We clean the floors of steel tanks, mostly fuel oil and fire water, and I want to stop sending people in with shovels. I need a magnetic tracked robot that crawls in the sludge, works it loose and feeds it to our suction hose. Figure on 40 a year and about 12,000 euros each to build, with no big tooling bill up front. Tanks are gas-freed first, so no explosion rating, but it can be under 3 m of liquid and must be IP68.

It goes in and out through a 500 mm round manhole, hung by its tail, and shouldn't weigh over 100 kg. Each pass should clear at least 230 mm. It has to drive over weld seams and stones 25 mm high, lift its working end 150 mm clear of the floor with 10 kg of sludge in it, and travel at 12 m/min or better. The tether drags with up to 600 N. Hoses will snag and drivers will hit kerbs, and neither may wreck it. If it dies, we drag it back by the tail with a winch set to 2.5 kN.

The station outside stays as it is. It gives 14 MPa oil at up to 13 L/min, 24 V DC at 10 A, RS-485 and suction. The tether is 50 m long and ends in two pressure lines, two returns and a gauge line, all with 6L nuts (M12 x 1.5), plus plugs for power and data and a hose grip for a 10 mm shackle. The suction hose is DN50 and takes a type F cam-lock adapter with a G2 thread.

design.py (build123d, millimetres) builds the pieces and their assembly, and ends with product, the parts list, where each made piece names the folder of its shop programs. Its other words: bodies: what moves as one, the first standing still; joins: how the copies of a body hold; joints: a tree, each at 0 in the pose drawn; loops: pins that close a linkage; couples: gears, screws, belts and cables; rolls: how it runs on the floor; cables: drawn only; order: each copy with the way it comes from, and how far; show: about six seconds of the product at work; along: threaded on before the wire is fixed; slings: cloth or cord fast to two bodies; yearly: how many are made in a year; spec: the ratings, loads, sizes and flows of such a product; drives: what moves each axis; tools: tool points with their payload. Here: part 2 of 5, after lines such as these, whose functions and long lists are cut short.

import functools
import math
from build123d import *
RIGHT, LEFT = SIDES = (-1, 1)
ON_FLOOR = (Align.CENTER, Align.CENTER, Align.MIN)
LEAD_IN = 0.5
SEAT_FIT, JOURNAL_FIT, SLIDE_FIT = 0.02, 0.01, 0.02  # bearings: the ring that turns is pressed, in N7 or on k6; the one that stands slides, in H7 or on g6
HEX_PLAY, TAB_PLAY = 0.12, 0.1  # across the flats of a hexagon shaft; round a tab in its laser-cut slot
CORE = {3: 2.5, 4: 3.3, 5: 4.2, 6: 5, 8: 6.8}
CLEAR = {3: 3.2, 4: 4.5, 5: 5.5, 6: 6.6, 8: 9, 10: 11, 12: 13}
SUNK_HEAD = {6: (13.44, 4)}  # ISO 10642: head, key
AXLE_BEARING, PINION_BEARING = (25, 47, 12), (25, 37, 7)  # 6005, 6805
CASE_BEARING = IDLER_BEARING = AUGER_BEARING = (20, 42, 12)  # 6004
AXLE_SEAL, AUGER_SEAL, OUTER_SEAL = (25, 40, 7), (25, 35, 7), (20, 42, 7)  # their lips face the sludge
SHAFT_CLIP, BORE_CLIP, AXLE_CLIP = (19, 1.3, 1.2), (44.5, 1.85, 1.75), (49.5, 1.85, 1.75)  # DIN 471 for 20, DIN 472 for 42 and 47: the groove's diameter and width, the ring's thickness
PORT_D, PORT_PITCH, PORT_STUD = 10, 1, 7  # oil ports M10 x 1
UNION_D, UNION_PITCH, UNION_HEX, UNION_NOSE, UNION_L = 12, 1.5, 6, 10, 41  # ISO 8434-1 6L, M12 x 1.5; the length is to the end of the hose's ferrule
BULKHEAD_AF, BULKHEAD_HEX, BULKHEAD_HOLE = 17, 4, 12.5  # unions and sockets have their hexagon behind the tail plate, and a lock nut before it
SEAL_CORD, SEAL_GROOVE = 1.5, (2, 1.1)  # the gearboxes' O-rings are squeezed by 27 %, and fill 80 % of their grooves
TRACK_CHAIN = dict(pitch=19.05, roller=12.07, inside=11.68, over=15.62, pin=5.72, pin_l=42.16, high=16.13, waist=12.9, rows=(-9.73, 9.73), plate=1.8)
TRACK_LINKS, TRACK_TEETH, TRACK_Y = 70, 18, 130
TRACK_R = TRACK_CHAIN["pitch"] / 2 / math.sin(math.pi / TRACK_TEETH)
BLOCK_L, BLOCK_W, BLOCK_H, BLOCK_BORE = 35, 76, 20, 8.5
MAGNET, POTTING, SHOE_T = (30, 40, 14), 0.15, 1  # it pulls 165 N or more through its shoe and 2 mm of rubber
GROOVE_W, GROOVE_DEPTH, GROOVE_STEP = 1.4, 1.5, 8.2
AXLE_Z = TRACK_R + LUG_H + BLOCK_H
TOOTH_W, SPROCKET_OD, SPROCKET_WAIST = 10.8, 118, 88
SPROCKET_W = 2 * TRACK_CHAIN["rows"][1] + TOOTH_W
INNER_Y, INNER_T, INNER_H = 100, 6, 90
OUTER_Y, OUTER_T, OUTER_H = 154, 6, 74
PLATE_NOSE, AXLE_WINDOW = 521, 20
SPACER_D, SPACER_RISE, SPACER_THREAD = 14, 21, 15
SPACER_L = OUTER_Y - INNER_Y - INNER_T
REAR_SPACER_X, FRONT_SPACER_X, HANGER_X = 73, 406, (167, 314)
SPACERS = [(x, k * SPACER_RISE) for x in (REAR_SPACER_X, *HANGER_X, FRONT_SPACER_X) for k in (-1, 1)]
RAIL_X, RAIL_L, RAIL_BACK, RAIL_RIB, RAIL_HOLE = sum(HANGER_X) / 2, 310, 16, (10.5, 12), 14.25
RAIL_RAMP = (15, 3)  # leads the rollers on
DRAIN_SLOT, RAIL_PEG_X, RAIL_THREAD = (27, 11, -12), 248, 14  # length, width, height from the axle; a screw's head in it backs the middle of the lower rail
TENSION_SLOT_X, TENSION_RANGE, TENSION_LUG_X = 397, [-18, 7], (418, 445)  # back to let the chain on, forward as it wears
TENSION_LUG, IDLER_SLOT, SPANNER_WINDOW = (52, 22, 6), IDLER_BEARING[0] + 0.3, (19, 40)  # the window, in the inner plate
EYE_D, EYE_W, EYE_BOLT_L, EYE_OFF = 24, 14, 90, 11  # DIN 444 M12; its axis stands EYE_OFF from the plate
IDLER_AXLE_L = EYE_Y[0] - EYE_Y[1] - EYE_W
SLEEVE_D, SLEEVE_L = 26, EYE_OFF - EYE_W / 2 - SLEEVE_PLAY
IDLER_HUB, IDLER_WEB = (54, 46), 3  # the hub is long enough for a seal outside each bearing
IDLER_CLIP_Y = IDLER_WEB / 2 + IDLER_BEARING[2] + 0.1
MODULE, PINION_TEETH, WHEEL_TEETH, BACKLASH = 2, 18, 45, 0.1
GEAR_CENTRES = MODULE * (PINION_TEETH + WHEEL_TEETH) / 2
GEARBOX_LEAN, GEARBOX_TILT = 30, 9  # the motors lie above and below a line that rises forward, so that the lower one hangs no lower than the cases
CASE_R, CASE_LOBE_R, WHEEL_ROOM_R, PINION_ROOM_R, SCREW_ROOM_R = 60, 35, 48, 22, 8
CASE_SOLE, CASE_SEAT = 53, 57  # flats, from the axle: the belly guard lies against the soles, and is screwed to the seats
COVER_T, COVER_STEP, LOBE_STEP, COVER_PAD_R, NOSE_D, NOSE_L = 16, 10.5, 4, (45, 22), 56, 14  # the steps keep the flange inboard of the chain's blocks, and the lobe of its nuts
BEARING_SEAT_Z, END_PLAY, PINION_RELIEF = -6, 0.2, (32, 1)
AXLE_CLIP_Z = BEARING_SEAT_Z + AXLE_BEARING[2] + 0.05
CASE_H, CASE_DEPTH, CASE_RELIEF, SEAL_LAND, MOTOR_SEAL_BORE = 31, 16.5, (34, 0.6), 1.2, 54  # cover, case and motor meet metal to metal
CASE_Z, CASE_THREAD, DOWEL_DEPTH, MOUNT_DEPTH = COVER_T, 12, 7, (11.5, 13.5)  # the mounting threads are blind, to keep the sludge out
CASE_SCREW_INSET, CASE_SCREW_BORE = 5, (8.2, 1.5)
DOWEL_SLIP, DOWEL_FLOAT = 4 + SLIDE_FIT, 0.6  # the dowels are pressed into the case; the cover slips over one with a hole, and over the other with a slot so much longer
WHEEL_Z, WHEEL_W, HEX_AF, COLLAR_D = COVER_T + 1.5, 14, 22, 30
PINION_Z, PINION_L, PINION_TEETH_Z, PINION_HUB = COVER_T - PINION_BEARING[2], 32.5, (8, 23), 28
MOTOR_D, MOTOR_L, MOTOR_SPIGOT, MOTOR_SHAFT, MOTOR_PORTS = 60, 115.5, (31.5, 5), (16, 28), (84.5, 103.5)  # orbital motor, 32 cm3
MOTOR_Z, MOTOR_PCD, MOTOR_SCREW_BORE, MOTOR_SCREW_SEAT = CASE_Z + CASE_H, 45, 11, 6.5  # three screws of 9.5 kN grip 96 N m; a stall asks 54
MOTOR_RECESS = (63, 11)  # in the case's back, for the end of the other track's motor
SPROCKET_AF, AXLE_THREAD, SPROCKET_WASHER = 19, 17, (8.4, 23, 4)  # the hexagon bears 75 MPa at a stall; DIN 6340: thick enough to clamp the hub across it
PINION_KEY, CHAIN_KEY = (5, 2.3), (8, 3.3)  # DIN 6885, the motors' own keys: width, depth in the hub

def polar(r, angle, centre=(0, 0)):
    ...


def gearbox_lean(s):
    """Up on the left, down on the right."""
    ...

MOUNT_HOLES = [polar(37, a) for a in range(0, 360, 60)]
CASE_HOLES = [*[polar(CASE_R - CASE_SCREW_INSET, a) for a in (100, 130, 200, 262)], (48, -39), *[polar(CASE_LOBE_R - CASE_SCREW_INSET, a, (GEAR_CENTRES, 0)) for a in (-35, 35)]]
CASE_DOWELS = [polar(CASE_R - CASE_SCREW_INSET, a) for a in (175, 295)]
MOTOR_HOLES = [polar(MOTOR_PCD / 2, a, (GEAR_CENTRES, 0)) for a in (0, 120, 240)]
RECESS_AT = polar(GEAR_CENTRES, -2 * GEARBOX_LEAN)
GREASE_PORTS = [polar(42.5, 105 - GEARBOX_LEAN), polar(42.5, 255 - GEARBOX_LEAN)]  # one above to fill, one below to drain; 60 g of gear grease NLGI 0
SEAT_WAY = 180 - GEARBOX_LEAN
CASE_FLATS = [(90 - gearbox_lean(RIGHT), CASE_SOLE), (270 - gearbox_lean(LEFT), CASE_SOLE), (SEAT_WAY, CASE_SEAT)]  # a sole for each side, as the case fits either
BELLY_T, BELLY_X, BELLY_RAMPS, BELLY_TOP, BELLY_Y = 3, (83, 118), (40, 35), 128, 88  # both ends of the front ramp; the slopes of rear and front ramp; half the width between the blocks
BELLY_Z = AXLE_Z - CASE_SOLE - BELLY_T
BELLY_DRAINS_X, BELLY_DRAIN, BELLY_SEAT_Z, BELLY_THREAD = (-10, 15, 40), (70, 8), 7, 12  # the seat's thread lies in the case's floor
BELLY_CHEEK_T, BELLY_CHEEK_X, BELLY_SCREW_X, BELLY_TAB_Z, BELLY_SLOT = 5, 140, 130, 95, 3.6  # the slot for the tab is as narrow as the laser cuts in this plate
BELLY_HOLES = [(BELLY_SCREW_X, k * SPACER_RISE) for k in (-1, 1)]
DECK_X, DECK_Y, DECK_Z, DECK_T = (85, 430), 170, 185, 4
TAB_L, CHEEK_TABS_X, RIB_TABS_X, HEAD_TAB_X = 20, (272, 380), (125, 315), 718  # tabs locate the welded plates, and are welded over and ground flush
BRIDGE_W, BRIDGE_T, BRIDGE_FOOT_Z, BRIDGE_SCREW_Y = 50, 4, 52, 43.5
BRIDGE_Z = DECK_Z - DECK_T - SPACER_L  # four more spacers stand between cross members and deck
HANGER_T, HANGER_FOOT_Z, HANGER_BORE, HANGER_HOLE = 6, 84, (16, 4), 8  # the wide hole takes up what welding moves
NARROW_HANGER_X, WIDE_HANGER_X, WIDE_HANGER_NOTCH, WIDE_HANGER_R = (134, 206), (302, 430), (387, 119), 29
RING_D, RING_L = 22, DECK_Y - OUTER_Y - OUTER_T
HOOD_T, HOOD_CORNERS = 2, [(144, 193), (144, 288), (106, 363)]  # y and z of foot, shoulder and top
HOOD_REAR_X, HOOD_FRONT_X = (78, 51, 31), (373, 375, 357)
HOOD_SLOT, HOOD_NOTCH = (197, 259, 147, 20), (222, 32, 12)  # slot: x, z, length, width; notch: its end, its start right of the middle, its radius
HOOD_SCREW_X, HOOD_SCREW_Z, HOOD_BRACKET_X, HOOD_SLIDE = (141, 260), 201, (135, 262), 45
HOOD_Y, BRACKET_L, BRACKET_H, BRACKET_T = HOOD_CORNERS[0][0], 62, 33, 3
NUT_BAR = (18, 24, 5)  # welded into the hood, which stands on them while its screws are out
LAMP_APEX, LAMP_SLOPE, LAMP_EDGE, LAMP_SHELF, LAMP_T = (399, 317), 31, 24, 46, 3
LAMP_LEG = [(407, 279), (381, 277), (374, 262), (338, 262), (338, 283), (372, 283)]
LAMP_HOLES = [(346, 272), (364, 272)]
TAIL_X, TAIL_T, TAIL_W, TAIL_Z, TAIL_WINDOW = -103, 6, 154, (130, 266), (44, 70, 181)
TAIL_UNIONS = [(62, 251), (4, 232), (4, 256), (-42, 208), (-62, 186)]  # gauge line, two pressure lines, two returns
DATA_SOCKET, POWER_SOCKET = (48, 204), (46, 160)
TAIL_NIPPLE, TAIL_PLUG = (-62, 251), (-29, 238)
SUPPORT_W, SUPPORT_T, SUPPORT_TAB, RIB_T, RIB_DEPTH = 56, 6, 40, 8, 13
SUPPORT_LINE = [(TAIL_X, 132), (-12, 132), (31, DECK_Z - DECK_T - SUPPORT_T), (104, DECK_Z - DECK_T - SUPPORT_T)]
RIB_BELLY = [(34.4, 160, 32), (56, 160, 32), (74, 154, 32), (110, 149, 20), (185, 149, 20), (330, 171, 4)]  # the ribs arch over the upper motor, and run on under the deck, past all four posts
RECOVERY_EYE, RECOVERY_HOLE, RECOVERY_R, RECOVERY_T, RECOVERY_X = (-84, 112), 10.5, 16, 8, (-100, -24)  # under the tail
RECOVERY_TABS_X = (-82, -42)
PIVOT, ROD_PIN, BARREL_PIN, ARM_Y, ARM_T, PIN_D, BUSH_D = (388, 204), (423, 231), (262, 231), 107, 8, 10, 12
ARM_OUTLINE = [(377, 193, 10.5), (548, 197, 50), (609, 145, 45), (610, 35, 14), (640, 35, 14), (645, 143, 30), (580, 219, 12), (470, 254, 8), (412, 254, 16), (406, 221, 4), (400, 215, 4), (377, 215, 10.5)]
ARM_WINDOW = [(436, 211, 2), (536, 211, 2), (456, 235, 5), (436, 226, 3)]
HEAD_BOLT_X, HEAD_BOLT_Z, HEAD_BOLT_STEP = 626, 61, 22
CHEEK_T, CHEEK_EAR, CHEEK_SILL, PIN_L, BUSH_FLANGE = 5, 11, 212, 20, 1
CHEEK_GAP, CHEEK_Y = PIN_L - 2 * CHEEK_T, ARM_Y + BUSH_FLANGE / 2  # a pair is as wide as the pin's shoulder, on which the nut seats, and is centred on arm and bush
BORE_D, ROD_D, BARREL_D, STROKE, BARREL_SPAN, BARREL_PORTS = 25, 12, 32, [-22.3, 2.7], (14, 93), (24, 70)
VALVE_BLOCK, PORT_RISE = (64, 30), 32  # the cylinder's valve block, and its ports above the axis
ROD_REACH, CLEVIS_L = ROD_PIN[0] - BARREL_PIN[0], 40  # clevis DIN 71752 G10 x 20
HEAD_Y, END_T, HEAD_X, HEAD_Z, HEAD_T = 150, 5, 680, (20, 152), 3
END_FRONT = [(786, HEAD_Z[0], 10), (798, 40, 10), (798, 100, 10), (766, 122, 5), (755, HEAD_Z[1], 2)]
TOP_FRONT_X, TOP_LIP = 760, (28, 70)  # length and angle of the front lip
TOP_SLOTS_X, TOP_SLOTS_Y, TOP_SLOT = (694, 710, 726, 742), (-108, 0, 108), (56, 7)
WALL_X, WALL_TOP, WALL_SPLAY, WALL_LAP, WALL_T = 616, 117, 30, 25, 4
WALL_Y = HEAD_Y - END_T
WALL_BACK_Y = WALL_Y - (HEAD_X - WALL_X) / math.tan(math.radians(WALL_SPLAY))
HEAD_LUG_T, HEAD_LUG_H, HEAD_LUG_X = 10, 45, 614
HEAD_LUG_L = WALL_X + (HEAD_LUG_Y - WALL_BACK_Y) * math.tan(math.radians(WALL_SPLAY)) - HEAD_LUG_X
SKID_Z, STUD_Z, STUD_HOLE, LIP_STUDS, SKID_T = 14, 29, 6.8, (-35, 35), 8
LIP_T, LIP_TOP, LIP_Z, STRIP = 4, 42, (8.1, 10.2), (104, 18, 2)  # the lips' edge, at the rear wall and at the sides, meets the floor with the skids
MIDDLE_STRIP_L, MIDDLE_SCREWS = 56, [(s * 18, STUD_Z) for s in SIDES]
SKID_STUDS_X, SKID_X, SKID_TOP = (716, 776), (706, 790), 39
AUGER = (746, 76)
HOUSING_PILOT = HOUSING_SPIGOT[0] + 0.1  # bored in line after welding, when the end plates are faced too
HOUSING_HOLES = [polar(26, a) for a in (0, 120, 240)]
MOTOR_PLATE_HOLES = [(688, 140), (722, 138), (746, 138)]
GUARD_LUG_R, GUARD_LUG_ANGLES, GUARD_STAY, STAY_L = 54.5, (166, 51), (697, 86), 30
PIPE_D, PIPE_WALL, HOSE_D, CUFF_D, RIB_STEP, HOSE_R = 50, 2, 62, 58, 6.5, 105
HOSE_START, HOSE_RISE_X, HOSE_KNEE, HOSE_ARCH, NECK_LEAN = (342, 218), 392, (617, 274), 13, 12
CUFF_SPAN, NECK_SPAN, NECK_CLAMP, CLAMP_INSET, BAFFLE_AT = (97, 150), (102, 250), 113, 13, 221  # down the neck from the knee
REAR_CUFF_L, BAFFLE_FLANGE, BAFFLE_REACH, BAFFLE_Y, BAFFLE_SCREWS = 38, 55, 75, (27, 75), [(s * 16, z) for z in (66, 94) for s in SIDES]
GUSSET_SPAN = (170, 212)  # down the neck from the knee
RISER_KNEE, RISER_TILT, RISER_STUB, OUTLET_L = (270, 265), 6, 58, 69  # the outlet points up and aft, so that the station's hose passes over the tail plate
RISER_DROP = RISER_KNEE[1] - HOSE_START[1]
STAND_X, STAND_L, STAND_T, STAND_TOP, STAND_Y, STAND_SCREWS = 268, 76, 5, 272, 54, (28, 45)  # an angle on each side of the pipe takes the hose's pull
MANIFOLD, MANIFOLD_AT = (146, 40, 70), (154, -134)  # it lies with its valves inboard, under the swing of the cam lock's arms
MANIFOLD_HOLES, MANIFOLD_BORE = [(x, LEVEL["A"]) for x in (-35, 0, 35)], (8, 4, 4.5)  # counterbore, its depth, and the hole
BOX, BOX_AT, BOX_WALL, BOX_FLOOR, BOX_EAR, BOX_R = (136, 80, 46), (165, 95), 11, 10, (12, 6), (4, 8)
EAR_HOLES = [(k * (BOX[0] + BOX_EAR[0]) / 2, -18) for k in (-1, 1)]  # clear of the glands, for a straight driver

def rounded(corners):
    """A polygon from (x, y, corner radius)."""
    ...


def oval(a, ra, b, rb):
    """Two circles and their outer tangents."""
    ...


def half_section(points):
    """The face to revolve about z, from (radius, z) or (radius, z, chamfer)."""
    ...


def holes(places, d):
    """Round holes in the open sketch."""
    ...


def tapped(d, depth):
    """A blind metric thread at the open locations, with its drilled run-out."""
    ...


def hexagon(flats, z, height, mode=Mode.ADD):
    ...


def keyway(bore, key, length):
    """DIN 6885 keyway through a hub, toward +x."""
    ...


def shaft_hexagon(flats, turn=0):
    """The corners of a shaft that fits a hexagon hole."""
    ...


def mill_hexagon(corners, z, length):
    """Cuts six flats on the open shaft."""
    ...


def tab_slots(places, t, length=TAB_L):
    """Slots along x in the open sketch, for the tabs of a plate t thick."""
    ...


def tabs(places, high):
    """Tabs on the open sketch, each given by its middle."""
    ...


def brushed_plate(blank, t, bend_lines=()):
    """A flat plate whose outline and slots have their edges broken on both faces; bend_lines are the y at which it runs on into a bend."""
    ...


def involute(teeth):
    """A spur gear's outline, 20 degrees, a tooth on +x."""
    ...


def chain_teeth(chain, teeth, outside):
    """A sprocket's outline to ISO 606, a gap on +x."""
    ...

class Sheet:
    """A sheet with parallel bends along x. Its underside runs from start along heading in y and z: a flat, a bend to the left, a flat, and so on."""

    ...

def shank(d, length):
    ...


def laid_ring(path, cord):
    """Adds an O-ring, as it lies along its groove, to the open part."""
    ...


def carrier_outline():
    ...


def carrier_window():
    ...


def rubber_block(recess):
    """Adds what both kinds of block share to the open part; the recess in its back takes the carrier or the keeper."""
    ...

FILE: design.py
@functools.cache
def make_tread_block():
    with BuildPart() as block:
        rubber_block(carrier_outline() - carrier_window())
        for angle in (45, -45):
            with BuildSketch(Plane.XY.offset(BLOCK_H).rotated((0, 0, angle))):
                with GridLocations(GROOVE_STEP, 1, 9, 1):
                    Rectangle(GROOVE_W, 2 * BLOCK_W)
            extrude(amount=-GROOVE_DEPTH, mode=Mode.SUBTRACT)
    return block.part


@functools.cache
def make_magnet():
    with BuildPart() as magnet:
        Box(*MAGNET, align=ON_FLOOR)
    return magnet.part


def sprocket_section(bore):
    """Half section of a duplex sprocket's blank; bore lists the points of its inside from +z to -z."""
    half, tip, waist = SPROCKET_W / 2, SPROCKET_OD / 2, SPROCKET_WAIST / 2
    return half_section([(tip - 9, -half), (tip, 1.5 - half), (tip, TOOTH_W - half, 1), (waist, TOOTH_W - half), (waist, half - TOOTH_W), (tip, half - TOOTH_W, 1), (tip, half - 1.5), (tip - 9, half), *bore])


def drive_sprocket_section():
    return sprocket_section([(SPROCKET_AF / 2 - 0.1, k * SPROCKET_W / 2, LEAD_IN) for k in (1, -1)])


def idler_section():
    (hub, long), seat, web = IDLER_HUB, (IDLER_BEARING[1] - SEAT_FIT) / 2, IDLER_BEARING[1] / 2 - 3
    half = lambda k: [(hub / 2, k * SPROCKET_W / 2), (hub / 2, k * long / 2, LEAD_IN), (seat, k * long / 2, LEAD_IN), (seat, k * IDLER_WEB / 2), (web, k * IDLER_WEB / 2)]
    return sprocket_section(half(1) + half(-1)[::-1])


def cut_teeth():
    """Cuts the track chain's teeth into the open part."""
    extrude(Face(Wire.make_circle(SPROCKET_OD)) - chain_teeth(TRACK_CHAIN, TRACK_TEETH, SPROCKET_OD + 0.4), amount=SPROCKET_W, both=True, mode=Mode.SUBTRACT)


@functools.cache
def make_drive_sprocket():
    with BuildPart() as sprocket:
        revolve(drive_sprocket_section(), Axis.Z)
        cut_teeth()
        hexagon(SPROCKET_AF, -SPROCKET_W / 2, SPROCKET_W, Mode.SUBTRACT)
    return sprocket.part


@functools.cache
def make_idler():
    with BuildPart() as idler:
        revolve(idler_section(), Axis.Z)
        cut_teeth()
    return idler.part


def track_plate(high):
    """Adds a track plate's outline, with the idler's slot and the spacers' holes, to the open sketch."""
    with Locations(((PLATE_NOSE - high / 2) / 2, 0)):
        SlotCenterToCenter(PLATE_NOSE - high / 2, high)
    with Locations((PLATE_NOSE, 0)):
        RectangleRounded(2 * (PLATE_NOSE - TENSION_SLOT_X), IDLER_SLOT, 2, mode=Mode.SUBTRACT)
    holes(SPACERS, CLEAR[6])


def outer_plate_blank():
    with BuildSketch() as blank:
        track_plate(OUTER_H)
        holes([(0, 0)], AXLE_WINDOW)
        with Locations((RAIL_X, DRAIN_SLOT[2])):
            SlotOverall(*DRAIN_SLOT[:2], mode=Mode.SUBTRACT)
    return blank.face()


@functools.cache
def make_outer_plate():
    with BuildPart() as plate:
        add(brushed_plate(outer_plate_blank(), OUTER_T))
    return plate.part


@functools.cache
def make_inner_plate():
    """z = 0 is the face toward the chain. It fits either side, and so has the holes of both gearboxes"""
    with BuildPart() as plate:
        with BuildSketch():
            track_plate(INNER_H)
            holes([(0, 0)], NOSE_D + 0.3)
            holes([Vector(p).rotate(Axis.Z, gearbox_lean(s)) for s in SIDES for p in MOUNT_HOLES], CLEAR[6])
            holes(BELLY_HOLES, 6)
            with Locations((RAIL_X, 0)):
                SlotOverall(86, 44, mode=Mode.SUBTRACT)
            with Locations(((sum(TENSION_LUG_X) + TENSION_LUG[2]) / 2, 0)):
                RectangleRounded(*SPANNER_WINDOW, 4, mode=Mode.SUBTRACT)
        extrude(amount=INNER_T)
        with Locations(*[(x, z, INNER_T) for x, z in SPACERS[:2]]):
            CounterSinkHole(CLEAR[6] / 2, SUNK_HEAD[6][0] / 2, counter_sink_angle=90)
    return plate.part


def spacer_section():
    return half_section([(0, 0), (SPACER_D / 2, 0, LEAD_IN), (SPACER_D / 2, SPACER_L, LEAD_IN), (0, SPACER_L)])


@functools.cache
def make_spacer():
    with BuildPart() as spacer:
        revolve(spacer_section(), Axis.Z)
        with Locations(Pos(0, 0, SPACER_L), Rot(180, 0, 0)):
            tapped(6, SPACER_THREAD)
    return spacer.part


def rail_outline():
    """Across the rail, y from the axles' height: its two ribs carry the rollers."""
    run, (wide, high) = TRACK_CHAIN["roller"] / 2 + 0.1 - TRACK_R, RAIL_RIB
    ribs = [p for x in TRACK_CHAIN["rows"] for p in ((x - wide / 2, run + high), (x - wide / 2, run), (x + wide / 2, run), (x + wide / 2, run + high))]
    half = SPACER_L / 2 - 0.1
    return [(-half, run + high), *ribs, (half, run + high), (half, RAIL_BACK - SPACER_RISE), (-half, RAIL_BACK - SPACER_RISE)]


def rail_ramp(k):
    """x and z of both ends of the ramp at the rail's rear (-1) or front (1)."""
    run = min(z for _, z in rail_outline())
    return (k * (RAIL_L / 2 - RAIL_RAMP[0]), run), (k * RAIL_L / 2, run + RAIL_RAMP[1])


def rail_pegs():
    """A thread in each side, as the rail fits either track."""
    return [Plane((RAIL_PEG_X - RAIL_X, k * rail_outline()[-2][0], DRAIN_SLOT[2]), z_dir=(0, k, 0)) for k in (-1, 1)]


@functools.cache
def make_rail():
    with BuildPart() as rail:
        with BuildSketch(Plane.YZ):
            Polygon(*rail_outline(), align=None)
        extrude(amount=RAIL_L / 2, both=True)
        with BuildSketch(Plane.XZ):
            for k in (-1, 1):
                start, end = rail_ramp(k)
                add(rounded([(*p, 0) for p in (start, end, (end[0], start[1]))]))
        extrude(amount=SPACER_L / 2, both=True, mode=Mode.SUBTRACT)
        with Locations(*[Plane.XZ * Pos(x - RAIL_X, -SPACER_RISE) for x in HANGER_X]):
            Hole(RAIL_HOLE / 2)
        with Locations(*rail_pegs()):
            tapped(6, RAIL_THREAD)
    return rail.part


@functools.cache
def make_tension_lug():
    """Its tongue locates it in the idler's slot, and is welded in across it."""
    long, out, t = TENSION_LUG
    with BuildPart() as lug:
        with BuildSketch():
            add(rounded([(-long / 2, 0, 0), (long / 2, 0, 0), (long / 2 - 8, out, 8), (8 - long / 2, out, 8)]))
            Rectangle(IDLER_SLOT - 2 * TAB_PLAY, OUTER_T, align=(Align.CENTER, Align.MAX))
            holes([(0, EYE_OFF)], 12.5)
        extrude(amount=t)
    return lug.part


def clip_groove(r, z, way=1):
    """The corners of a shaft circlip's groove that begins at z, in the order of rising z."""
    root, wide, _ = SHAFT_CLIP
    return [(r, z), (root / 2, z), (root / 2, z + way * wide), (r, z + way * wide)][::way]


def idler_axle_section(stock=0):
    """The inner rings stand still, and slide on; stock is left where they and the seals sit."""
    half, r, pin = IDLER_AXLE_L / 2, (IDLER_BEARING[0] - SLIDE_FIT) / 2 + stock, 5.95
    end = half + EYE_W - 0.3
    return half_section([(0, -end), (pin, -end, LEAD_IN), (pin, -half), (r, -half, 1), *clip_groove(r, -IDLER_CLIP_Y, -1), *clip_groove(r, IDLER_CLIP_Y), (r, half, 1), (pin, half), (pin, end, LEAD_IN), (0, end)])


@functools.cache
def make_idler_axle():
    with BuildPart() as axle:
        revolve(idler_axle_section(), Axis.Z)
        with Locations(*[axle.faces().sort_by(Axis.Z)[k] for k in (0, -1)]):
            tapped(8, AXLE_THREAD)
    return axle.part


def sleeve_section(bore, outside, length):
    return half_section([(bore / 2, 0), (outside / 2, 0), (outside / 2, length, 0.3), (bore / 2, length, 0.3)])


IDLER_SLEEVE, IDLER_RING, HANGER_RING = (20.25, SLEEVE_D, SLEEVE_L), (20.25, SLEEVE_D, IDLER_WEB), (CLEAR[6], RING_D, RING_L)


@functools.cache
def make_sleeve(bore, outside, length):
    """The sleeves between eye bolts and track plates, the ring between the idler's bearings, and the rings behind the hangers"""
    with BuildPart() as sleeve:
        revolve(sleeve_section(bore, outside, length), Axis.Z)
    return sleeve.part


@functools.cache
def make_eye_bolt():
    with BuildPart() as bolt:
        revolve(half_section([*shank(12, EYE_BOLT_L), (6, 0), (0, 0)]), Axis.Z)
        with Locations(Plane.XZ):
            eye = Cylinder(EYE_D / 2, EYE_W)
        fillet([e for e in bolt.edges().filter_by(GeomType.CIRCLE) if abs(abs(e.center().Y) - EYE_W / 2) < 0.01], 0.9)
        with Locations(Plane.XZ):
            Hole(6)
    return bolt.part


# ---------------------------------------------------------------- track gearboxes

def case_outline(hand=1):
    """hand -1 is the case's, which is drawn turned over."""
    with BuildSketch() as outline:
        add(oval((0, 0), CASE_R, (GEAR_CENTRES, 0), CASE_LOBE_R))
        for way, distance in CASE_FLATS:
            with Locations(Rot(0, 0, hand * way) * Pos(distance, 0)):
                Rectangle(CASE_R, 4 * CASE_R, align=(Align.MIN, Align.CENTER), mode=Mode.SUBTRACT)
    return outline.face()


def turned_over(places):
    return [(x, -y) for x, y in places]


def cover_pad():
    return oval((0, 0), COVER_PAD_R[0], (GEAR_CENTRES, 0), COVER_PAD_R[1])


def gear_room(grow=0):
    """Room for both gears, and for the heads of the motor's screws."""
    with BuildSketch() as room:
        add(oval((0, 0), WHEEL_ROOM_R + grow, (GEAR_CENTRES, 0), PINION_ROOM_R + grow))
        add(oval((GEAR_CENTRES, 0), PINION_ROOM_R + grow, (GEAR_CENTRES + MOTOR_PCD / 2 - 2, 0), SCREW_ROOM_R + grow))
    return room.face()


def cover_groove():
    return (gear_room(SEAL_LAND + SEAL_GROOVE[0]) - gear_room(SEAL_LAND)).face()


def dowel_slot():
    """It points at the other dowel, and so clocks the cover whatever their distance."""
    (x0, y0), (x1, y1) = CASE_DOWELS
    with BuildSketch() as slot:
        with Locations((x1, y1)):
            SlotCenterToCenter(DOWEL_FLOAT, DOWEL_SLIP, rotation=math.degrees(math.atan2(y1 - y0, x1 - x0)))
    return slot.face()


def motor_groove():
    """It lies outside the motor's screws, so that their holes stay dry."""
    with BuildSketch() as groove:
        with Locations((GEAR_CENTRES, 0)):
            Circle((MOTOR_SEAL_BORE + SEAL_CORD + SEAL_GROOVE[0]) / 2)
            Circle((MOTOR_SEAL_BORE + SEAL_CORD - SEAL_GROOVE[0]) / 2, mode=Mode.SUBTRACT)
    return groove.face()


BELLY_SEAT = Plane((*polar(CASE_SEAT, -SEAT_WAY), BELLY_SEAT_Z), z_dir=(*polar(1, -SEAT_WAY), 0))


@functools.cache
def make_gear_cover():
    with BuildPart() as cover:
        extrude(Pos(0, 0, COVER_STEP) * case_outline(), amount=COVER_T - COVER_STEP, dir=(0, 0, 1))
        extrude(Pos(0, 0, LOBE_STEP) * cover_pad(), amount=COVER_STEP - LOBE_STEP, dir=(0, 0, 1))
        Cylinder(COVER_PAD_R[0], LOBE_STEP, align=ON_FLOOR)
        revolve(half_section([(0, -NOSE_L), (NOSE_D / 2, -NOSE_L, LEAD_IN), (NOSE_D / 2, 0), (0, 0)]), Axis.Z)
        seal, seat = AXLE_SEAL[1] / 2, (AXLE_BEARING[1] + SLIDE_FIT) / 2
        revolve(half_section([(0, -NOSE_L), (seal + LEAD_IN, -NOSE_L), (seal, LEAD_IN - NOSE_L), (seal, BEARING_SEAT_Z), (seat, BEARING_SEAT_Z), (seat, COVER_T - LEAD_IN), (seat + LEAD_IN, COVER_T), (0, COVER_T)]), Axis.Z, mode=Mode.SUBTRACT)
        with Locations((0, 0, AXLE_CLIP_Z)):
            Cylinder(AXLE_CLIP[0] / 2, AXLE_CLIP[1], align=ON_FLOOR, mode=Mode.SUBTRACT)
        with Locations((GEAR_CENTRES, 0, COVER_T)):
            Hole((PINION_BEARING[1] + SLIDE_FIT) / 2, PINION_BEARING[2] + END_PLAY)
            Hole(PINION_RELIEF[0] / 2, PINION_BEARING[2] + END_PLAY + PINION_RELIEF[1])
        chamfer([e for e in cover.edges().filter_by(GeomType.CIRCLE) if (e.arc_center - Vector(GEAR_CENTRES, 0, COVER_T)).length < 0.01 and e.radius < CASE_LOBE_R - 1], LEAD_IN)
        with Locations(*[Pos(x, y) * Rot(180, 0, 0) for x, y in MOUNT_HOLES]):
            Hole(3, MOUNT_DEPTH[0])
            Hole(CORE[6] / 2, MOUNT_DEPTH[1])
        with Locations(*[Pos(x, y, COVER_STEP) * Rot(180, 0, 0) for x, y in CASE_HOLES]):
            CounterBoreHole(CLEAR[4] / 2, CASE_SCREW_BORE[0] / 2, CASE_SCREW_BORE[1])
        with Locations(CASE_DOWELS[0]):
            Hole(DOWEL_SLIP / 2)
        extrude(Pos(0, 0, COVER_STEP) * dowel_slot(), amount=COVER_T - COVER_STEP, dir=(0, 0, 1), mode=Mode.SUBTRACT)
    return cover.part


@functools.cache
def make_cover_ring():
    with BuildPart() as ring:
        laid_ring(gear_room(SEAL_LAND + SEAL_GROOVE[0] / 2).outer_wire(), SEAL_CORD)
    return ring.part


@functools.cache
def make_gear_case():
    """The open side is up, with the motor's face on z = 0."""
    floor = CASE_H - CASE_DEPTH
    with BuildPart() as case:
        extrude(case_outline(-1), amount=CASE_H, dir=(0, 0, 1))
        extrude(Pos(0, 0, CASE_H) * cover_groove(), amount=SEAL_GROOVE[1], dir=(0, 0, -1), mode=Mode.SUBTRACT)
        extrude(motor_groove(), amount=SEAL_GROOVE[1], dir=(0, 0, 1), mode=Mode.SUBTRACT)
        extrude(Pos(0, 0, floor) * gear_room(), amount=CASE_DEPTH, dir=(0, 0, 1), mode=Mode.SUBTRACT)
        with Locations((0, 0, floor)):
            Hole((CASE_BEARING[1] + SLIDE_FIT) / 2, CASE_BEARING[2] + END_PLAY)
            Hole(CASE_RELIEF[0] / 2, CASE_BEARING[2] + END_PLAY + CASE_RELIEF[1])
        chamfer([e for e in case.edges().filter_by(GeomType.CIRCLE) if (e.arc_center - Vector(0, 0, floor)).length < 0.01 and e.radius < WHEEL_ROOM_R], LEAD_IN)
        with Locations((GEAR_CENTRES, 0)):
            Hole(MOTOR_SPIGOT[0] / 2)
        with Locations(*[(x, y, floor) for x, y in MOTOR_HOLES]):
            CounterBoreHole(CLEAR[6] / 2, MOTOR_SCREW_BORE / 2, floor - MOTOR_SCREW_SEAT)
        with Locations(*[(x, y, CASE_H) for x, y in turned_over(CASE_HOLES)]):
            tapped(4, CASE_THREAD)
        with Locations(BELLY_SEAT):
            tapped(6, BELLY_THREAD)
        with Locations(*[(x, y, CASE_H) for x, y in turned_over(CASE_DOWELS)]):
            Hole(2, DOWEL_DEPTH)
            Hole(1.9, DOWEL_DEPTH + 1.5)
        with Locations(*[(x, y, floor) for x, y in turned_over(GREASE_PORTS)]):
            Hole(PORT_D / 2, floor)
        with Locations(*turned_over([RECESS_AT])):
            Cylinder(MOTOR_RECESS[0] / 2, MOTOR_RECESS[1], align=ON_FLOOR, mode=Mode.SUBTRACT)
    return case.part


SPROCKET_SEAT_Z = INNER_Y - TRACK_Y + SPROCKET_W / 2
WHEEL_HEXAGON, SPROCKET_HEXAGON = shaft_hexagon(HEX_AF, GEARBOX_LEAN), shaft_hexagon(SPROCKET_AF)


def drive_axle_section(stock=0):
    """stock is left on the seats that are ground."""
    seat, shoulder = SPROCKET_SEAT_Z, BEARING_SEAT_Z + AXLE_BEARING[2]
    end, hub, land, journal = seat - SPROCKET_W + 0.3, 11, (AXLE_BEARING[0] + JOURNAL_FIT) / 2, (CASE_BEARING[0] + JOURNAL_FIT) / 2
    top = CASE_Z + CASE_DEPTH + CASE_BEARING[2] - 0.3
    return half_section([(0, end), (hub, end, 2), (hub, seat), (land + stock, seat, 1), (land + stock, shoulder), (COLLAR_D / 2, shoulder, 0.3), (COLLAR_D / 2, WHEEL_Z), (land, WHEEL_Z),
                         (land, WHEEL_Z + WHEEL_W), (journal + stock, WHEEL_Z + WHEEL_W), (journal + stock, top, LEAD_IN), (0, top)])


@functools.cache
def make_drive_axle():
    with BuildPart() as axle:
        revolve(drive_axle_section(), Axis.Z)
        mill_hexagon(WHEEL_HEXAGON, WHEEL_Z, WHEEL_W)
        mill_hexagon(SPROCKET_HEXAGON, SPROCKET_SEAT_Z, -SPROCKET_W)
        with Locations(axle.faces().sort_by(Axis.Z)[0]):
            tapped(8, AXLE_THREAD)
    return axle.part


@functools.cache
def make_gear_wheel():
    with BuildPart() as wheel:
        extrude(involute(WHEEL_TEETH), amount=WHEEL_W, dir=(0, 0, 1))
        hexagon(HEX_AF, 0, WHEEL_W, Mode.SUBTRACT)
        with Locations((0, 0, WHEEL_W)):
            CounterSinkHole(HEX_AF / 2 - 0.01, HEX_AF / 2 + 0.2, 1, 90)
    return wheel.part


def pinion_journal(stock=0):
    """The end that runs in the cover's bearing, which takes the tooth force off the motor's shaft."""
    r = (PINION_BEARING[0] + JOURNAL_FIT) / 2 + stock
    return [(r, 0, LEAD_IN), (r, PINION_BEARING[2]), (PINION_HUB / 2, PINION_BEARING[2])]


def pinion_section(stock=0):
    bore, hub, tip, (z0, z1) = MOTOR_SHAFT[0] / 2, PINION_HUB / 2, MODULE * (PINION_TEETH + 2) / 2, PINION_TEETH_Z
    return half_section([(bore, 0), *pinion_journal(stock), (hub, z0), (tip, z0), (tip, z1), (hub, z1), (hub, PINION_L, LEAD_IN), (bore, PINION_L, LEAD_IN)])


@functools.cache
def make_pinion():
    with BuildPart() as pinion:
        extrude(Pos(0, 0, PINION_TEETH_Z[0]) * involute(PINION_TEETH), amount=PINION_TEETH_Z[1] - PINION_TEETH_Z[0], dir=(0, 0, 1))
        revolve(half_section([(0, 0), *pinion_journal(), (PINION_HUB / 2, PINION_L, LEAD_IN), (0, PINION_L)]), Axis.Z)
        with Locations((0, 0, PINION_L)):
            CounterSinkHole(MOTOR_SHAFT[0] / 2, MOTOR_SHAFT[0] / 2 + LEAD_IN, counter_sink_angle=90)
        keyway(MOTOR_SHAFT[0], PINION_KEY, 2 * PINION_L)
    return pinion.part


TRACK_MOTOR_HOLES = [polar(MOTOR_PCD / 2, GEARBOX_LEAN + a) for a in (0, 120, 240)]


@functools.cache
def make_track_motor():
    """The flange lies on z = 0, the ports face +x. Their reducers to M10 x 1 are drawn as part of the motor"""
    r, (spigot, long) = MOTOR_D / 2, MOTOR_SPIGOT
    with BuildPart() as motor:
        revolve(half_section([(10.2, -long), (spigot / 2 - 0.02, -long, LEAD_IN), (spigot / 2 - 0.02, 0), (r, 0, LEAD_IN), (r, 52), (r - 1, 52), (r - 1, 72), (r, 72), (r, MOTOR_L, 2), (0, MOTOR_L), (0, 30), (10.2, 30)]), Axis.Z)
        with Locations((r - 5, 0, sum(MOTOR_PORTS) / 2)):
            Box(10, 18, 37)
        with Locations(*[Plane.YZ.offset(r) * Pos(0, z) for z in MOTOR_PORTS]):
            Hole(PORT_D / 2, 10)
        with Locations(*[Pos(x, y) * Rot(180, 0, 0) for x, y in TRACK_MOTOR_HOLES]):
            Hole(3, 12)
    return motor.part


@functools.cache
def make_track_motor_shaft():
    (d, long), shoulder = MOTOR_SHAFT, PINION_Z + PINION_L - MOTOR_Z
    with BuildPart() as shaft:
        revolve(half_section([(0, -MOTOR_SPIGOT[1] - long), (d / 2, -MOTOR_SPIGOT[1] - long, LEAD_IN), (d / 2, shoulder), (10.15, shoulder), (10.15, 29.9), (0, 29.9)]), Axis.Z)
        with Locations((d / 2 - 0.5, 0, -19)):
            Box(5, 5, 18)
    return shaft.part


def belly_corner(*sides):
    """Where two sides meet, each given by the way that it faces and its distance from the drive axle."""
    (a, first), (b, second) = sides
    turn = math.radians(b - a)
    return polar((second - first * math.cos(turn)) / math.sin(turn), a + 90, polar(first, a, (0, AXLE_Z)))


BELLY_BACK, BELLY_REAR_RAMP = (180 + GEARBOX_TILT, CASE_SEAT + BELLY_T), (270 - BELLY_RAMPS[0], CASE_R + 1 + BELLY_T)
BELLY_SCREW = polar(BELLY_BACK[1], BELLY_BACK[0], (0, AXLE_Z))
BELLY_NOSE = (BELLY_X[1], BELLY_Z + (BELLY_X[1] - BELLY_X[0]) * math.tan(math.radians(BELLY_RAMPS[1])))

BELLY = Sheet.through(BELLY_T, 3, [polar(12, BELLY_BACK[0] - 90, BELLY_SCREW), belly_corner(BELLY_BACK, BELLY_REAR_RAMP), belly_corner(BELLY_REAR_RAMP, (270, AXLE_Z - BELLY_Z)),
                                   (BELLY_X[0], BELLY_Z), BELLY_NOSE, (BELLY_X[1], BELLY_TOP)])


def belly_blank():
    wide, sole = INNER_Y - BELLY_CHEEK_T, BELLY.spans[2][1]
    half = [(BELLY_Y, 0, 8), (BELLY_Y, sole - 25, 8), (wide, sole - 10, 8), (wide, BELLY.length, 0)]
    with BuildSketch() as blank:
        add(rounded(half + [(-y, v, r) for y, v, r in half[::-1]]))
        with Locations((0, BELLY.v(4, BELLY_X[1], BELLY_TAB_Z))):
            Rectangle(2 * INNER_Y, TAB_L)
        with Locations(*[(0, BELLY.v(2, x, BELLY_Z)) for x in BELLY_DRAINS_X]):
            SlotOverall(*BELLY_DRAIN, mode=Mode.SUBTRACT)
        holes([(s * (INNER_Y - MOTOR_Z + BELLY_SEAT_Z), BELLY.v(0, *BELLY_SCREW)) for s in SIDES], CLEAR[6])
    return blank.face()


def make_belly_guard():
    """It slides over a stone either way, and hands the load on to the cases' soles."""
    with BuildPart() as guard:
        BELLY.fold(belly_blank())
    return guard.part


@functools.cache
def make_belly_cheek():
    """It takes the front ramp's push into the inner plate."""
    with BuildPart() as cheek:
        with BuildSketch():
            add(rounded([(BELLY_X[0], BELLY_Z, 2), (BELLY_CHEEK_X, BRIDGE_FOOT_Z, 6), (BELLY_CHEEK_X, BELLY_TOP, 6), (BELLY_X[1] - 12, BELLY_TOP, 6), (BELLY_X[0], BELLY_NOSE[1], 6)]))
            with Locations((BELLY_X[1] - BELLY_T / 2, BELLY_TAB_Z)):
                Rectangle(BELLY_SLOT, TAB_L + 2 * TAB_PLAY, mode=Mode.SUBTRACT)
            holes([(x, AXLE_Z + z) for x, z in BELLY_HOLES], CLEAR[6])
        extrude(amount=BELLY_CHEEK_T)
    return cheek.part


# ---------------------------------------------------------------- deck, tail and hood

BRIDGE_SCREWS = [(x, s * BRIDGE_SCREW_Y) for x in HANGER_X for s in SIDES]
DECK_THREADS = [(MANIFOLD_AT[0] + x, MANIFOLD_AT[1] + y) for x, y in MANIFOLD_HOLES] + [(BOX_AT[0] + x, BOX_AT[1] + y) for x, y in EAR_HOLES]
STAND_HOLES = [(STAND_X + k * STAND_SCREWS[0], s * STAND_SCREWS[1]) for s in SIDES for k in (-1, 1)]
HANGER_TABS_X = (sum(NARROW_HANGER_X) / 2, sum(WIDE_HANGER_X) / 2)


def deck_blank():
    with BuildSketch() as blank:
        with Locations((sum(DECK_X) / 2, 0)):
            RectangleRounded(DECK_X[1] - DECK_X[0], 2 * DECK_Y, 2)
        tabs([(x, s * (DECK_Y + HANGER_T / 2)) for x in HANGER_TABS_X for s in SIDES], HANGER_T)
        tab_slots([(x, s * CHEEK_Y + k * (CHEEK_GAP + CHEEK_T) / 2) for x in CHEEK_TABS_X for s in SIDES for k in (-1, 1)], CHEEK_T)
        tab_slots([(x, s * (SUPPORT_W + RIB_T) / 2) for x in RIB_TABS_X for s in SIDES], RIB_T)
        holes(BRIDGE_SCREWS + STAND_HOLES, CLEAR[6])
        holes(DECK_THREADS, 4)
    return blank.face()


def make_deck():
    with BuildPart() as deck:
        add(brushed_plate(deck_blank(), DECK_T))
    return deck.part


BRIDGE = Sheet.through(BRIDGE_T, 5, [(INNER_Y, BRIDGE_FOOT_Z), (INNER_Y, BRIDGE_Z), (-INNER_Y, BRIDGE_Z), (-INNER_Y, BRIDGE_FOOT_Z)])


def bridge_blank():
    middle = BRIDGE.length / 2
    with BuildSketch() as blank:
        with Locations((0, middle)):
            RectangleRounded(BRIDGE_W, BRIDGE.length, 6)
        holes([(0, middle + s * (middle - (AXLE_Z + k * SPACER_RISE - BRIDGE_FOOT_Z))) for s in SIDES for k in (-1, 1)], CLEAR[6])
        holes([(0, middle + s * BRIDGE_SCREW_Y) for s in SIDES], CLEAR[6])
    return blank.face()


@functools.cache
def make_cross_member():
    with BuildPart() as member:
        BRIDGE.fold(bridge_blank())
    return member.part


def hanger(outline, x, tab_x):
    """Adds a hanger to the open part; its counterbore is up, and its notch takes a tab of the deck."""
    extrude(outline, amount=HANGER_T, dir=(0, 0, 1))
    with Locations((tab_x, DECK_Z)):
        Box(TAB_L + 2 * TAB_PLAY, 2 * DECK_T, 2 * HANGER_T, mode=Mode.SUBTRACT)
    with Locations((x, AXLE_Z + SPACER_RISE, HANGER_T)):
        CounterBoreHole(HANGER_HOLE / 2, HANGER_BORE[0] / 2, HANGER_BORE[1])


@functools.cache
def make_narrow_hanger(hand=1):
    """hand -1 gives the left one."""
    x0, x1 = NARROW_HANGER_X
    with BuildPart() as plate:
        hanger(rounded([(hand * x, z, r) for x, z, r in [(x0, HANGER_FOOT_Z, 3), (x1, HANGER_FOOT_Z, 3), (x1, DECK_Z, 4), (x0, DECK_Z, 4)]]), hand * HANGER_X[0], hand * HANGER_TABS_X[0])
    return plate.part


@functools.cache
def make_wide_hanger(hand=1):
    (x0, x1), (x2, z2) = WIDE_HANGER_X, WIDE_HANGER_NOTCH
    corners = [(x0, HANGER_FOOT_Z, 4), (x2, HANGER_FOOT_Z, 4), (x2, z2, 2), (x1, z2, 2), (x1, DECK_Z, WIDE_HANGER_R), (x0, DECK_Z, WIDE_HANGER_R)]
    with BuildPart() as plate:
        hanger(rounded([(hand * x, z, r) for x, z, r in corners]), hand * HANGER_X[1], hand * HANGER_TABS_X[1])
    return plate.part


@functools.cache
def make_cheek():
    (x0, z0), (x1, z1), ear = BARREL_PIN, PIVOT, CHEEK_EAR
    with BuildPart() as cheek:
        with BuildSketch():
            add(rounded([(x0 - ear - 4, DECK_Z, 0), (x1 + ear, DECK_Z, 0), (x1 + ear, z1 + ear, 6), (x1 - ear, z1 + ear, 6), (x1 - ear - 8, CHEEK_SILL, 6),
                         (x0 + ear, CHEEK_SILL, 3), (x0 + ear, z0 + ear, 10), (x0 - ear, z0 + ear, 10)]))
            tabs([(x, DECK_Z - DECK_T / 2) for x in CHEEK_TABS_X], DECK_T)
            holes([BARREL_PIN, PIVOT], PIN_D)
        extrude(amount=CHEEK_T)
    return cheek.part


BRACKET = Sheet.through(BRACKET_T, 3, [(0, BRACKET_H), (0, 0), (DECK_Y - HOOD_Y, 0)])


def bracket_blank():
    with BuildSketch() as blank:
        with Locations((0, BRACKET.length / 2)):
            RectangleRounded(BRACKET_L, BRACKET.length, 3)
        with Locations((0, BRACKET.v(0, 0, HOOD_SCREW_Z - DECK_Z))):
            SlotOverall(HOOD_SLIDE + 2, CLEAR[5], mode=Mode.SUBTRACT)
    return blank.face()


@functools.cache
def make_hood_bracket():
    with BuildPart() as bracket:
        BRACKET.fold(bracket_blank())
    return bracket.part


HOOD = Sheet.through(HOOD_T, 3, HOOD_CORNERS + [(-y, z) for y, z in HOOD_CORNERS[::-1]])


def hood_blank():
    stations = [v for span in HOOD.spans for v in span]
    edge = lambda xs: list(zip([xs[k] for k in (0, 1, 1, 2, 2, 2, 2, 1, 1, 0)], stations))
    rear, front = edge(HOOD_REAR_X), edge(HOOD_FRONT_X)
    end, start, r = HOOD_NOTCH
    v0, v1 = HOOD.length / 2 + start, HOOD.spans[3][0] + r
    with BuildSketch() as blank:
        add(rounded([(x, v, 5 * (v in (0, HOOD.length))) for x, v in front + rear[::-1]]))
        with Locations((0, (v0 + v1) / 2)):
            RectangleRounded(2 * end, v1 - v0, r, mode=Mode.SUBTRACT)
        fillet([v for v in blank.vertices() if abs(v.Y - v0) < 0.01 and v.X < HOOD_REAR_X[1]], 4)
        with Locations((HOOD_SLOT[0], HOOD.v(4, -HOOD_Y, HOOD_SLOT[1]))):
            SlotOverall(*HOOD_SLOT[2:], mode=Mode.SUBTRACT)
        for flat, y in ((0, HOOD_Y), (4, -HOOD_Y)):
            with Locations(*[(x + HOOD_SLIDE / 2 - 6, HOOD.v(flat, y, HOOD_SCREW_Z)) for x in HOOD_SCREW_X]):
                SlotOverall(HOOD_SLIDE, CLEAR[5], mode=Mode.SUBTRACT)
        holes([(x, HOOD.v(0, HOOD_Y, z)) for x, z in LAMP_HOLES], CLEAR[5])
    return blank.face()


def make_hood():
    with BuildPart() as hood:
        HOOD.fold(hood_blank(), brushed=True)
    return hood.part


@functools.cache
def make_nut_bar():
    with BuildPart() as bar:
        with BuildSketch():
            with Locations((0, DECK_Z + NUT_BAR[1] / 2)):
                RectangleRounded(*NUT_BAR[:2], 2)
            holes([(0, HOOD_SCREW_Z)], 5)
        extrude(amount=NUT_BAR[2])
    return bar.part


LAMP = Sheet.through(LAMP_T, 3, [(-100, 0), (0, 0), (0, LAMP_SHELF)])


def lamp_bracket_blank():
    """x runs along the sloping bend."""
    def flat(p):
        q = (Vector(p) - Vector(LAMP_APEX)).rotate(Axis.Z, LAMP_SLOPE)
        return q.X, LAMP.v(0, q.Y, 0)
    root = LAMP.spans[0][1] - 5
    with BuildSketch() as blank:
        add(rounded([(0, root, 0), (0, LAMP.length, 2), (LAMP_EDGE, LAMP.length, 2), (LAMP_EDGE, root, 0), *[(*flat(p), 3) for p in LAMP_LEG]]))
        holes([flat(p) for p in LAMP_HOLES], CLEAR[5])
    return blank.face()


def make_lamp_bracket():
    with BuildPart() as bracket:
        LAMP.fold(lamp_bracket_blank())
    return bracket.part


def make_tail_plate():
    with BuildPart() as plate:
        with BuildSketch():
            with Locations((0, sum(TAIL_Z) / 2)):
                RectangleRounded(TAIL_W, TAIL_Z[1] - TAIL_Z[0], 10)
            with Locations((0, TAIL_WINDOW[2])):
                RectangleRounded(*TAIL_WINDOW[:2], 14, mode=Mode.SUBTRACT)
            with Locations((0, SUPPORT_LINE[0][1] + SUPPORT_T)):
                Rectangle(SUPPORT_TAB + 2 * TAB_PLAY, 2 * SUPPORT_T, align=(Align.CENTER, Align.MAX), mode=Mode.SUBTRACT)
            holes([*TAIL_UNIONS, DATA_SOCKET, POWER_SOCKET], BULKHEAD_HOLE)
            holes([TAIL_NIPPLE, TAIL_PLUG], UNION_D)
        extrude(amount=TAIL_T)
    return plate.part


SUPPORT = Sheet.through(SUPPORT_T, 9, [(TAIL_X - TAIL_T, SUPPORT_LINE[0][1]), *SUPPORT_LINE[1:]])


def support_blank():
    with BuildSketch() as blank:
        Rectangle(SUPPORT_TAB, TAIL_T, align=(Align.CENTER, Align.MIN))
        with Locations((0, TAIL_T)):
            Rectangle(SUPPORT_W, SUPPORT.length - TAIL_T, align=(Align.CENTER, Align.MIN))
        with Locations(*[(0, SUPPORT.v(0, x, SUPPORT_LINE[0][1])) for x in RECOVERY_TABS_X]):
            Rectangle(RECOVERY_T + 2 * TAB_PLAY, TAB_L + 2 * TAB_PLAY, mode=Mode.SUBTRACT)
    return blank.face()


def make_tail_support():
    with BuildPart() as support:
        SUPPORT.fold(support_blank())
    return support.part


@functools.cache
def make_tail_rib():
    shifted = lambda up: [(x - up * math.tan(math.radians(22.5)) * (0 < k < 3), z + up) for k, (x, z) in enumerate(SUPPORT_LINE)]
    top = [(*p, r) for p, r in zip(shifted(SUPPORT_T), (0, 9, 15))] + [(RIB_BELLY[-1][0], DECK_Z - DECK_T, 0)]
    bottom = [(*p, r) for p, r in zip(shifted(-RIB_DEPTH), (4, 28))] + RIB_BELLY
    with BuildPart() as rib:
        with BuildSketch():
            add(rounded(top + bottom[::-1]))
            tabs([(x, DECK_Z - DECK_T / 2) for x in RIB_TABS_X], DECK_T)
        extrude(amount=RIB_T)
    return rib.part


def make_recovery_eye():
    """The tether's hose grip is shackled to it, so that hoses and plugs reach the tail plate slack. A dead robot is dragged by it on locked tracks, and hangs from it through a manhole"""
    (x0, x1), root, low = RECOVERY_X, SUPPORT_LINE[0][1], RECOVERY_EYE[1] - RECOVERY_R
    with BuildPart() as eye:
        with BuildSketch():
            add(rounded([(x0, root, 0), (x0, low, RECOVERY_R), (RECOVERY_EYE[0] + RECOVERY_R, low, RECOVERY_R), (x1, root - 6, 3), (x1, root, 0)]))
            tabs([(x, root + SUPPORT_T / 2) for x in RECOVERY_TABS_X], SUPPORT_T)
            holes([RECOVERY_EYE], RECOVERY_HOLE)
        extrude(amount=RECOVERY_T)
    return eye.part


# ---------------------------------------------------------------- lift

HEAD_BOLTS = [(HEAD_BOLT_X, HEAD_BOLT_Z + k * HEAD_BOLT_STEP / 2) for k in (-1, 1)]


@functools.cache
def make_arm():
    with BuildPart() as arm:
        with BuildSketch():
            add(rounded(ARM_OUTLINE))
            add(rounded(ARM_WINDOW), mode=Mode.SUBTRACT)
            holes([PIVOT, ROD_PIN], BUSH_D)
            holes(HEAD_BOLTS, CLEAR[8])
        extrude(amount=ARM_T)
    return arm.part


@functools.cache
def make_barrel():
    """The rear pin lies along y at the origin, the rod points along z, the ports face -x. The counterbalance and the relief valve stand on the block's front."""
    (z0, z1), r, front = BARREL_SPAN, BARREL_D / 2, (sum(BARREL_PORTS) + VALVE_BLOCK[0]) / 2
    with BuildPart() as barrel:
        revolve(half_section([(0, z0), (r, z0, 1.5), (r, z1, 1.5), (ROD_D / 2 + 0.03, z1), (ROD_D / 2 + 0.03, z1 - 27), (BORE_D / 2, z1 - 27), (BORE_D / 2, z0 + 13), (0, z0 + 13)]), Axis.Z)
        with BuildSketch(Plane.XZ):
            SlotCenterPoint((0, z0 / 2), (0, z0), 20)
            holes([(0, 0)], PIN_D + 0.06)
        extrude(amount=ARM_T / 2, both=True)
        with BuildSketch(Plane.ZY.offset(PORT_RISE) * Pos(sum(BARREL_PORTS) / 2, 0)):
            RectangleRounded(*VALVE_BLOCK, 3)
        extrude(amount=BORE_D / 2 + 0.5 - PORT_RISE)
        for y, flats, long in ((-6.5, 15, 16), (8.5, 11, 12)):
            with BuildSketch(Plane.XY.offset(front - 3) * Pos(9.5 - PORT_RISE, y)):
                RegularPolygon(flats / 2, 6, major_radius=False)
            extrude(amount=long)
            with Locations((9.5 - PORT_RISE, y, front)):
                Cylinder(flats / 4, long + 4, align=ON_FLOOR)
        with Locations(*[Plane.ZY.offset(PORT_RISE) * Pos(z, 0) for z in BARREL_PORTS]):
            Hole(PORT_D / 2, 8)
    return barrel.part


@functools.cache
def make_rod():
    piston = BARREL_SPAN[0] + 13 - STROKE[0]
    top, shoulder = BARREL_SPAN[1] - 27 - STROKE[1], ROD_REACH - CLEVIS_L - 5
    with BuildPart() as rod:
        revolve(half_section([(0, piston), (BORE_D / 2 - 0.03, piston), (BORE_D / 2 - 0.03, top), (ROD_D / 2, top), (ROD_D / 2, shoulder), (5, shoulder), (5, shoulder + 22, 0.8), (0, shoulder + 22)]), Axis.Z)
    return rod.part


@functools.cache
def make_clevis():
    with BuildPart() as clevis:
        with BuildSketch(Plane.XZ):
            add(rounded([(-10, -25, 0), (10, -25, 0), (10, 12, 9), (-10, 12, 9)]))
            holes([(0, 0)], PIN_D)
        extrude(amount=10, both=True)
        revolve(half_section([(0, -CLEVIS_L), (9, -CLEVIS_L, 0.6), (9, -25), (0, -25)]), Axis.Z)
        Box(30, 10.15, 40, mode=Mode.SUBTRACT)
        with Locations((0, 0, -20)):
            Hole(5, 20)
    return clevis.part


# ---------------------------------------------------------------- head

def round_auger(points, centre=AUGER):
    return [(centre[0] + x, centre[1] + z) for x, z in points]


@functools.cache
def make_head_end():
    with BuildPart() as end:
        with BuildSketch():
            add(rounded([(HEAD_X, HEAD_Z[1], 0), (HEAD_X, HEAD_Z[0], 0), *END_FRONT]))
            tabs([(HEAD_TAB_X, HEAD_Z[1] + HEAD_T / 2)], HEAD_T)
            holes([AUGER], HOUSING_PILOT)
            holes(round_auger(HOUSING_HOLES), 4)
            holes(MOTOR_PLATE_HOLES, CLEAR[6])
            holes([GUARD_STAY], 5)
        extrude(amount=END_T)
    return end.part


TOP = Sheet.through(HEAD_T, 3, [(HEAD_X, HEAD_Z[1]), (TOP_FRONT_X, HEAD_Z[1]), polar(TOP_LIP[0], -TOP_LIP[1], (TOP_FRONT_X, HEAD_Z[1]))])


def head_top_blank():
    with BuildSketch() as blank:
        with Locations((0, TOP.length / 2)):
            RectangleRounded(2 * HEAD_Y, TOP.length, 2)
        with Locations(*[(y, x - HEAD_X) for x in TOP_SLOTS_X for y in TOP_SLOTS_Y]):
            SlotOverall(*TOP_SLOT, mode=Mode.SUBTRACT)
        with Locations(*[(s * HEAD_Y, HEAD_TAB_X - HEAD_X) for s in SIDES]):
            Rectangle(2 * END_T, TAB_L + 2 * TAB_PLAY, mode=Mode.SUBTRACT)
    return blank.face()


def make_head_top():
    with BuildPart() as top:
        TOP.fold(head_top_blank())
    return top.part


WALL = Sheet.through(WALL_T, 4, [(HEAD_X + WALL_LAP, WALL_Y), (HEAD_X, WALL_Y), (WALL_X, WALL_BACK_Y), (WALL_X, -WALL_BACK_Y), (HEAD_X, -WALL_Y), (HEAD_X + WALL_LAP, -WALL_Y)])


def head_wall_blank():
    """x is the height."""
    with BuildSketch() as blank:
        with Locations(((HEAD_Z[0] + WALL_TOP) / 2, WALL.length / 2)):
            RectangleRounded(WALL_TOP - HEAD_Z[0], WALL.length, 2)
        holes([(z, WALL.length / 2 + y) for y, z in BAFFLE_SCREWS + MIDDLE_SCREWS], CLEAR[5])
        holes([(GUARD_STAY[1], WALL.v(4, GUARD_STAY[0], -WALL_Y))], 6)
    return blank.face()


def make_head_wall():
    with BuildPart() as wall:
        WALL.fold(head_wall_blank())
    return wall.part


@functools.cache
def make_head_lug():
    """Flat bar, mitred to the wall's splay."""
    mitre = HEAD_LUG_T / 2 * math.tan(math.radians(WALL_SPLAY))
    with BuildPart() as lug:
        with BuildSketch():
            Polygon((0, -HEAD_LUG_T / 2), (HEAD_LUG_L - mitre, -HEAD_LUG_T / 2), (HEAD_LUG_L + mitre, HEAD_LUG_T / 2), (0, HEAD_LUG_T / 2), align=None)
        extrude(amount=HEAD_LUG_H / 2, both=True)
        with Locations(*[Plane.XZ * Pos(x - HEAD_LUG_X, z - HEAD_BOLT_Z) for x, z in HEAD_BOLTS]):
            Hole(4)
    return lug.part


def down_neck(distance):
    return polar(distance, NECK_LEAN - 90, HOSE_KNEE)


BAFFLE_ROOT = (WALL_X + WALL_T, down_neck(BAFFLE_AT)[1] - (down_neck(BAFFLE_AT)[0] - WALL_X - WALL_T) * math.tan(math.radians(NECK_LEAN)))
BAFFLE = Sheet.through(HEAD_T, 3, [(BAFFLE_ROOT[0], BAFFLE_ROOT[1] + BAFFLE_FLANGE), BAFFLE_ROOT, polar(BAFFLE_REACH, NECK_LEAN, BAFFLE_ROOT)])


def baffle_blank():
    """It carries the neck and roofs the inlet, so that the air is drawn along the floor"""
    (narrow, wide), root = BAFFLE_Y, BAFFLE.spans[1][0] + 2
    half = [(narrow, 0, 4), (narrow, root, 0), (wide, root + (wide - narrow) * 0.65, 8), (wide, BAFFLE.length, 5)]
    with BuildSketch() as blank:
        add(rounded(half + [(-y, v, r) for y, v, r in half[::-1]]))
        holes([(0, BAFFLE.v(1, *down_neck(BAFFLE_AT)))], PIPE_D + 0.4)
        holes([(y, BAFFLE.v(0, BAFFLE_ROOT[0], z)) for y, z in BAFFLE_SCREWS], CLEAR[5])
    return blank.face()


def make_baffle():
    with BuildPart() as baffle:
        BAFFLE.fold(baffle_blank())
    return baffle.part


def make_neck_gusset():
    """It ties the neck to the baffle's flange"""
    top, foot = [polar(PIPE_D / 2, 180 + NECK_LEAN, down_neck(distance)) for distance in GUSSET_SPAN]
    flange = BAFFLE_ROOT[0] + HEAD_T
    with BuildPart() as gusset:
        with BuildSketch():
            Polygon((flange, foot[1]), foot, top, (flange, top[1]), align=None)
        extrude(amount=HEAD_T)
    return gusset.part


@functools.cache
def make_pipe(length, start=0, end=0):
    """Suction pipe along z, its ends mitred about y."""
    with BuildPart() as pipe:
        with BuildSketch():
            Circle(PIPE_D / 2)
            holes([(0, 0)], PIPE_D - 2 * PIPE_WALL)
        extrude(amount=2 * length, both=True)
        split(bisect_by=Plane.XY.rotated((0, -start, 0)))
        split(bisect_by=Plane.XY.offset(length).rotated((0, -end, 0)), keep=Keep.BOTTOM)
    return pipe.part


KNEE_MITRE = (45 - RISER_TILT) / 2
NECK, RISER_END = (NECK_SPAN[1] - NECK_SPAN[0], 0, 0), (RISER_STUB, 0, 22.5)
RISER_OUTLET, RISER_SLOPE = (OUTLET_L, 0, KNEE_MITRE), (RISER_DROP * math.sqrt(2), -KNEE_MITRE, -22.5)


def scraper(flat, edge, studs):
    """Adds a rubber lip as long as one flat of the wall to the open part; edge is its height at both ends."""
    half = (WALL.spans[flat][1] - WALL.spans[flat][0]) / 2
    with BuildSketch() as outline:
        Polygon((-half, edge[0]), (half, edge[1]), (half, LIP_TOP), (-half, LIP_TOP), align=None)
        holes([(x, STUD_Z) for x in studs], STUD_HOLE)
    extrude(outline.sketch, amount=LIP_T)


@functools.cache
def make_scraper_lip():
    with BuildPart() as lip:
        scraper(1, LIP_Z, LIP_STUDS)
    return lip.part


def make_middle_lip():
    """It shuts the funnel behind the suction mouth."""
    with BuildPart() as lip:
        scraper(2, (LIP_Z[0], LIP_Z[0]), [y for y, _ in MIDDLE_SCREWS])
    return lip.part


def clamping_strip(length, studs):
    with BuildSketch() as outline:
        with Locations((0, STUD_Z + 1)):
            RectangleRounded(length, STRIP[1], 3)
        holes([(x, STUD_Z) for x in studs], CLEAR[5])
    return outline.face()


@functools.cache
def make_lip_strip():
    with BuildPart() as strip:
        extrude(clamping_strip(STRIP[0], LIP_STUDS), amount=STRIP[2])
    return strip.part


def make_middle_strip():
    with BuildPart() as strip:
        extrude(clamping_strip(MIDDLE_STRIP_L, [y for y, _ in MIDDLE_SCREWS]), amount=STRIP[2])
    return strip.part


@functools.cache
def make_skid():
    x0, x1 = SKID_X
    with BuildPart() as skid:
        with BuildSketch():
            add(rounded([(x0, SKID_Z, 6), (x1 - 12, SKID_Z, 15), (x1, SKID_Z + 12, 6), (x1, SKID_TOP, 4), (x0, SKID_TOP, 4)]))
            holes([(x, STUD_Z) for x in SKID_STUDS_X], STUD_HOLE)
        extrude(amount=SKID_T)
    return skid.part
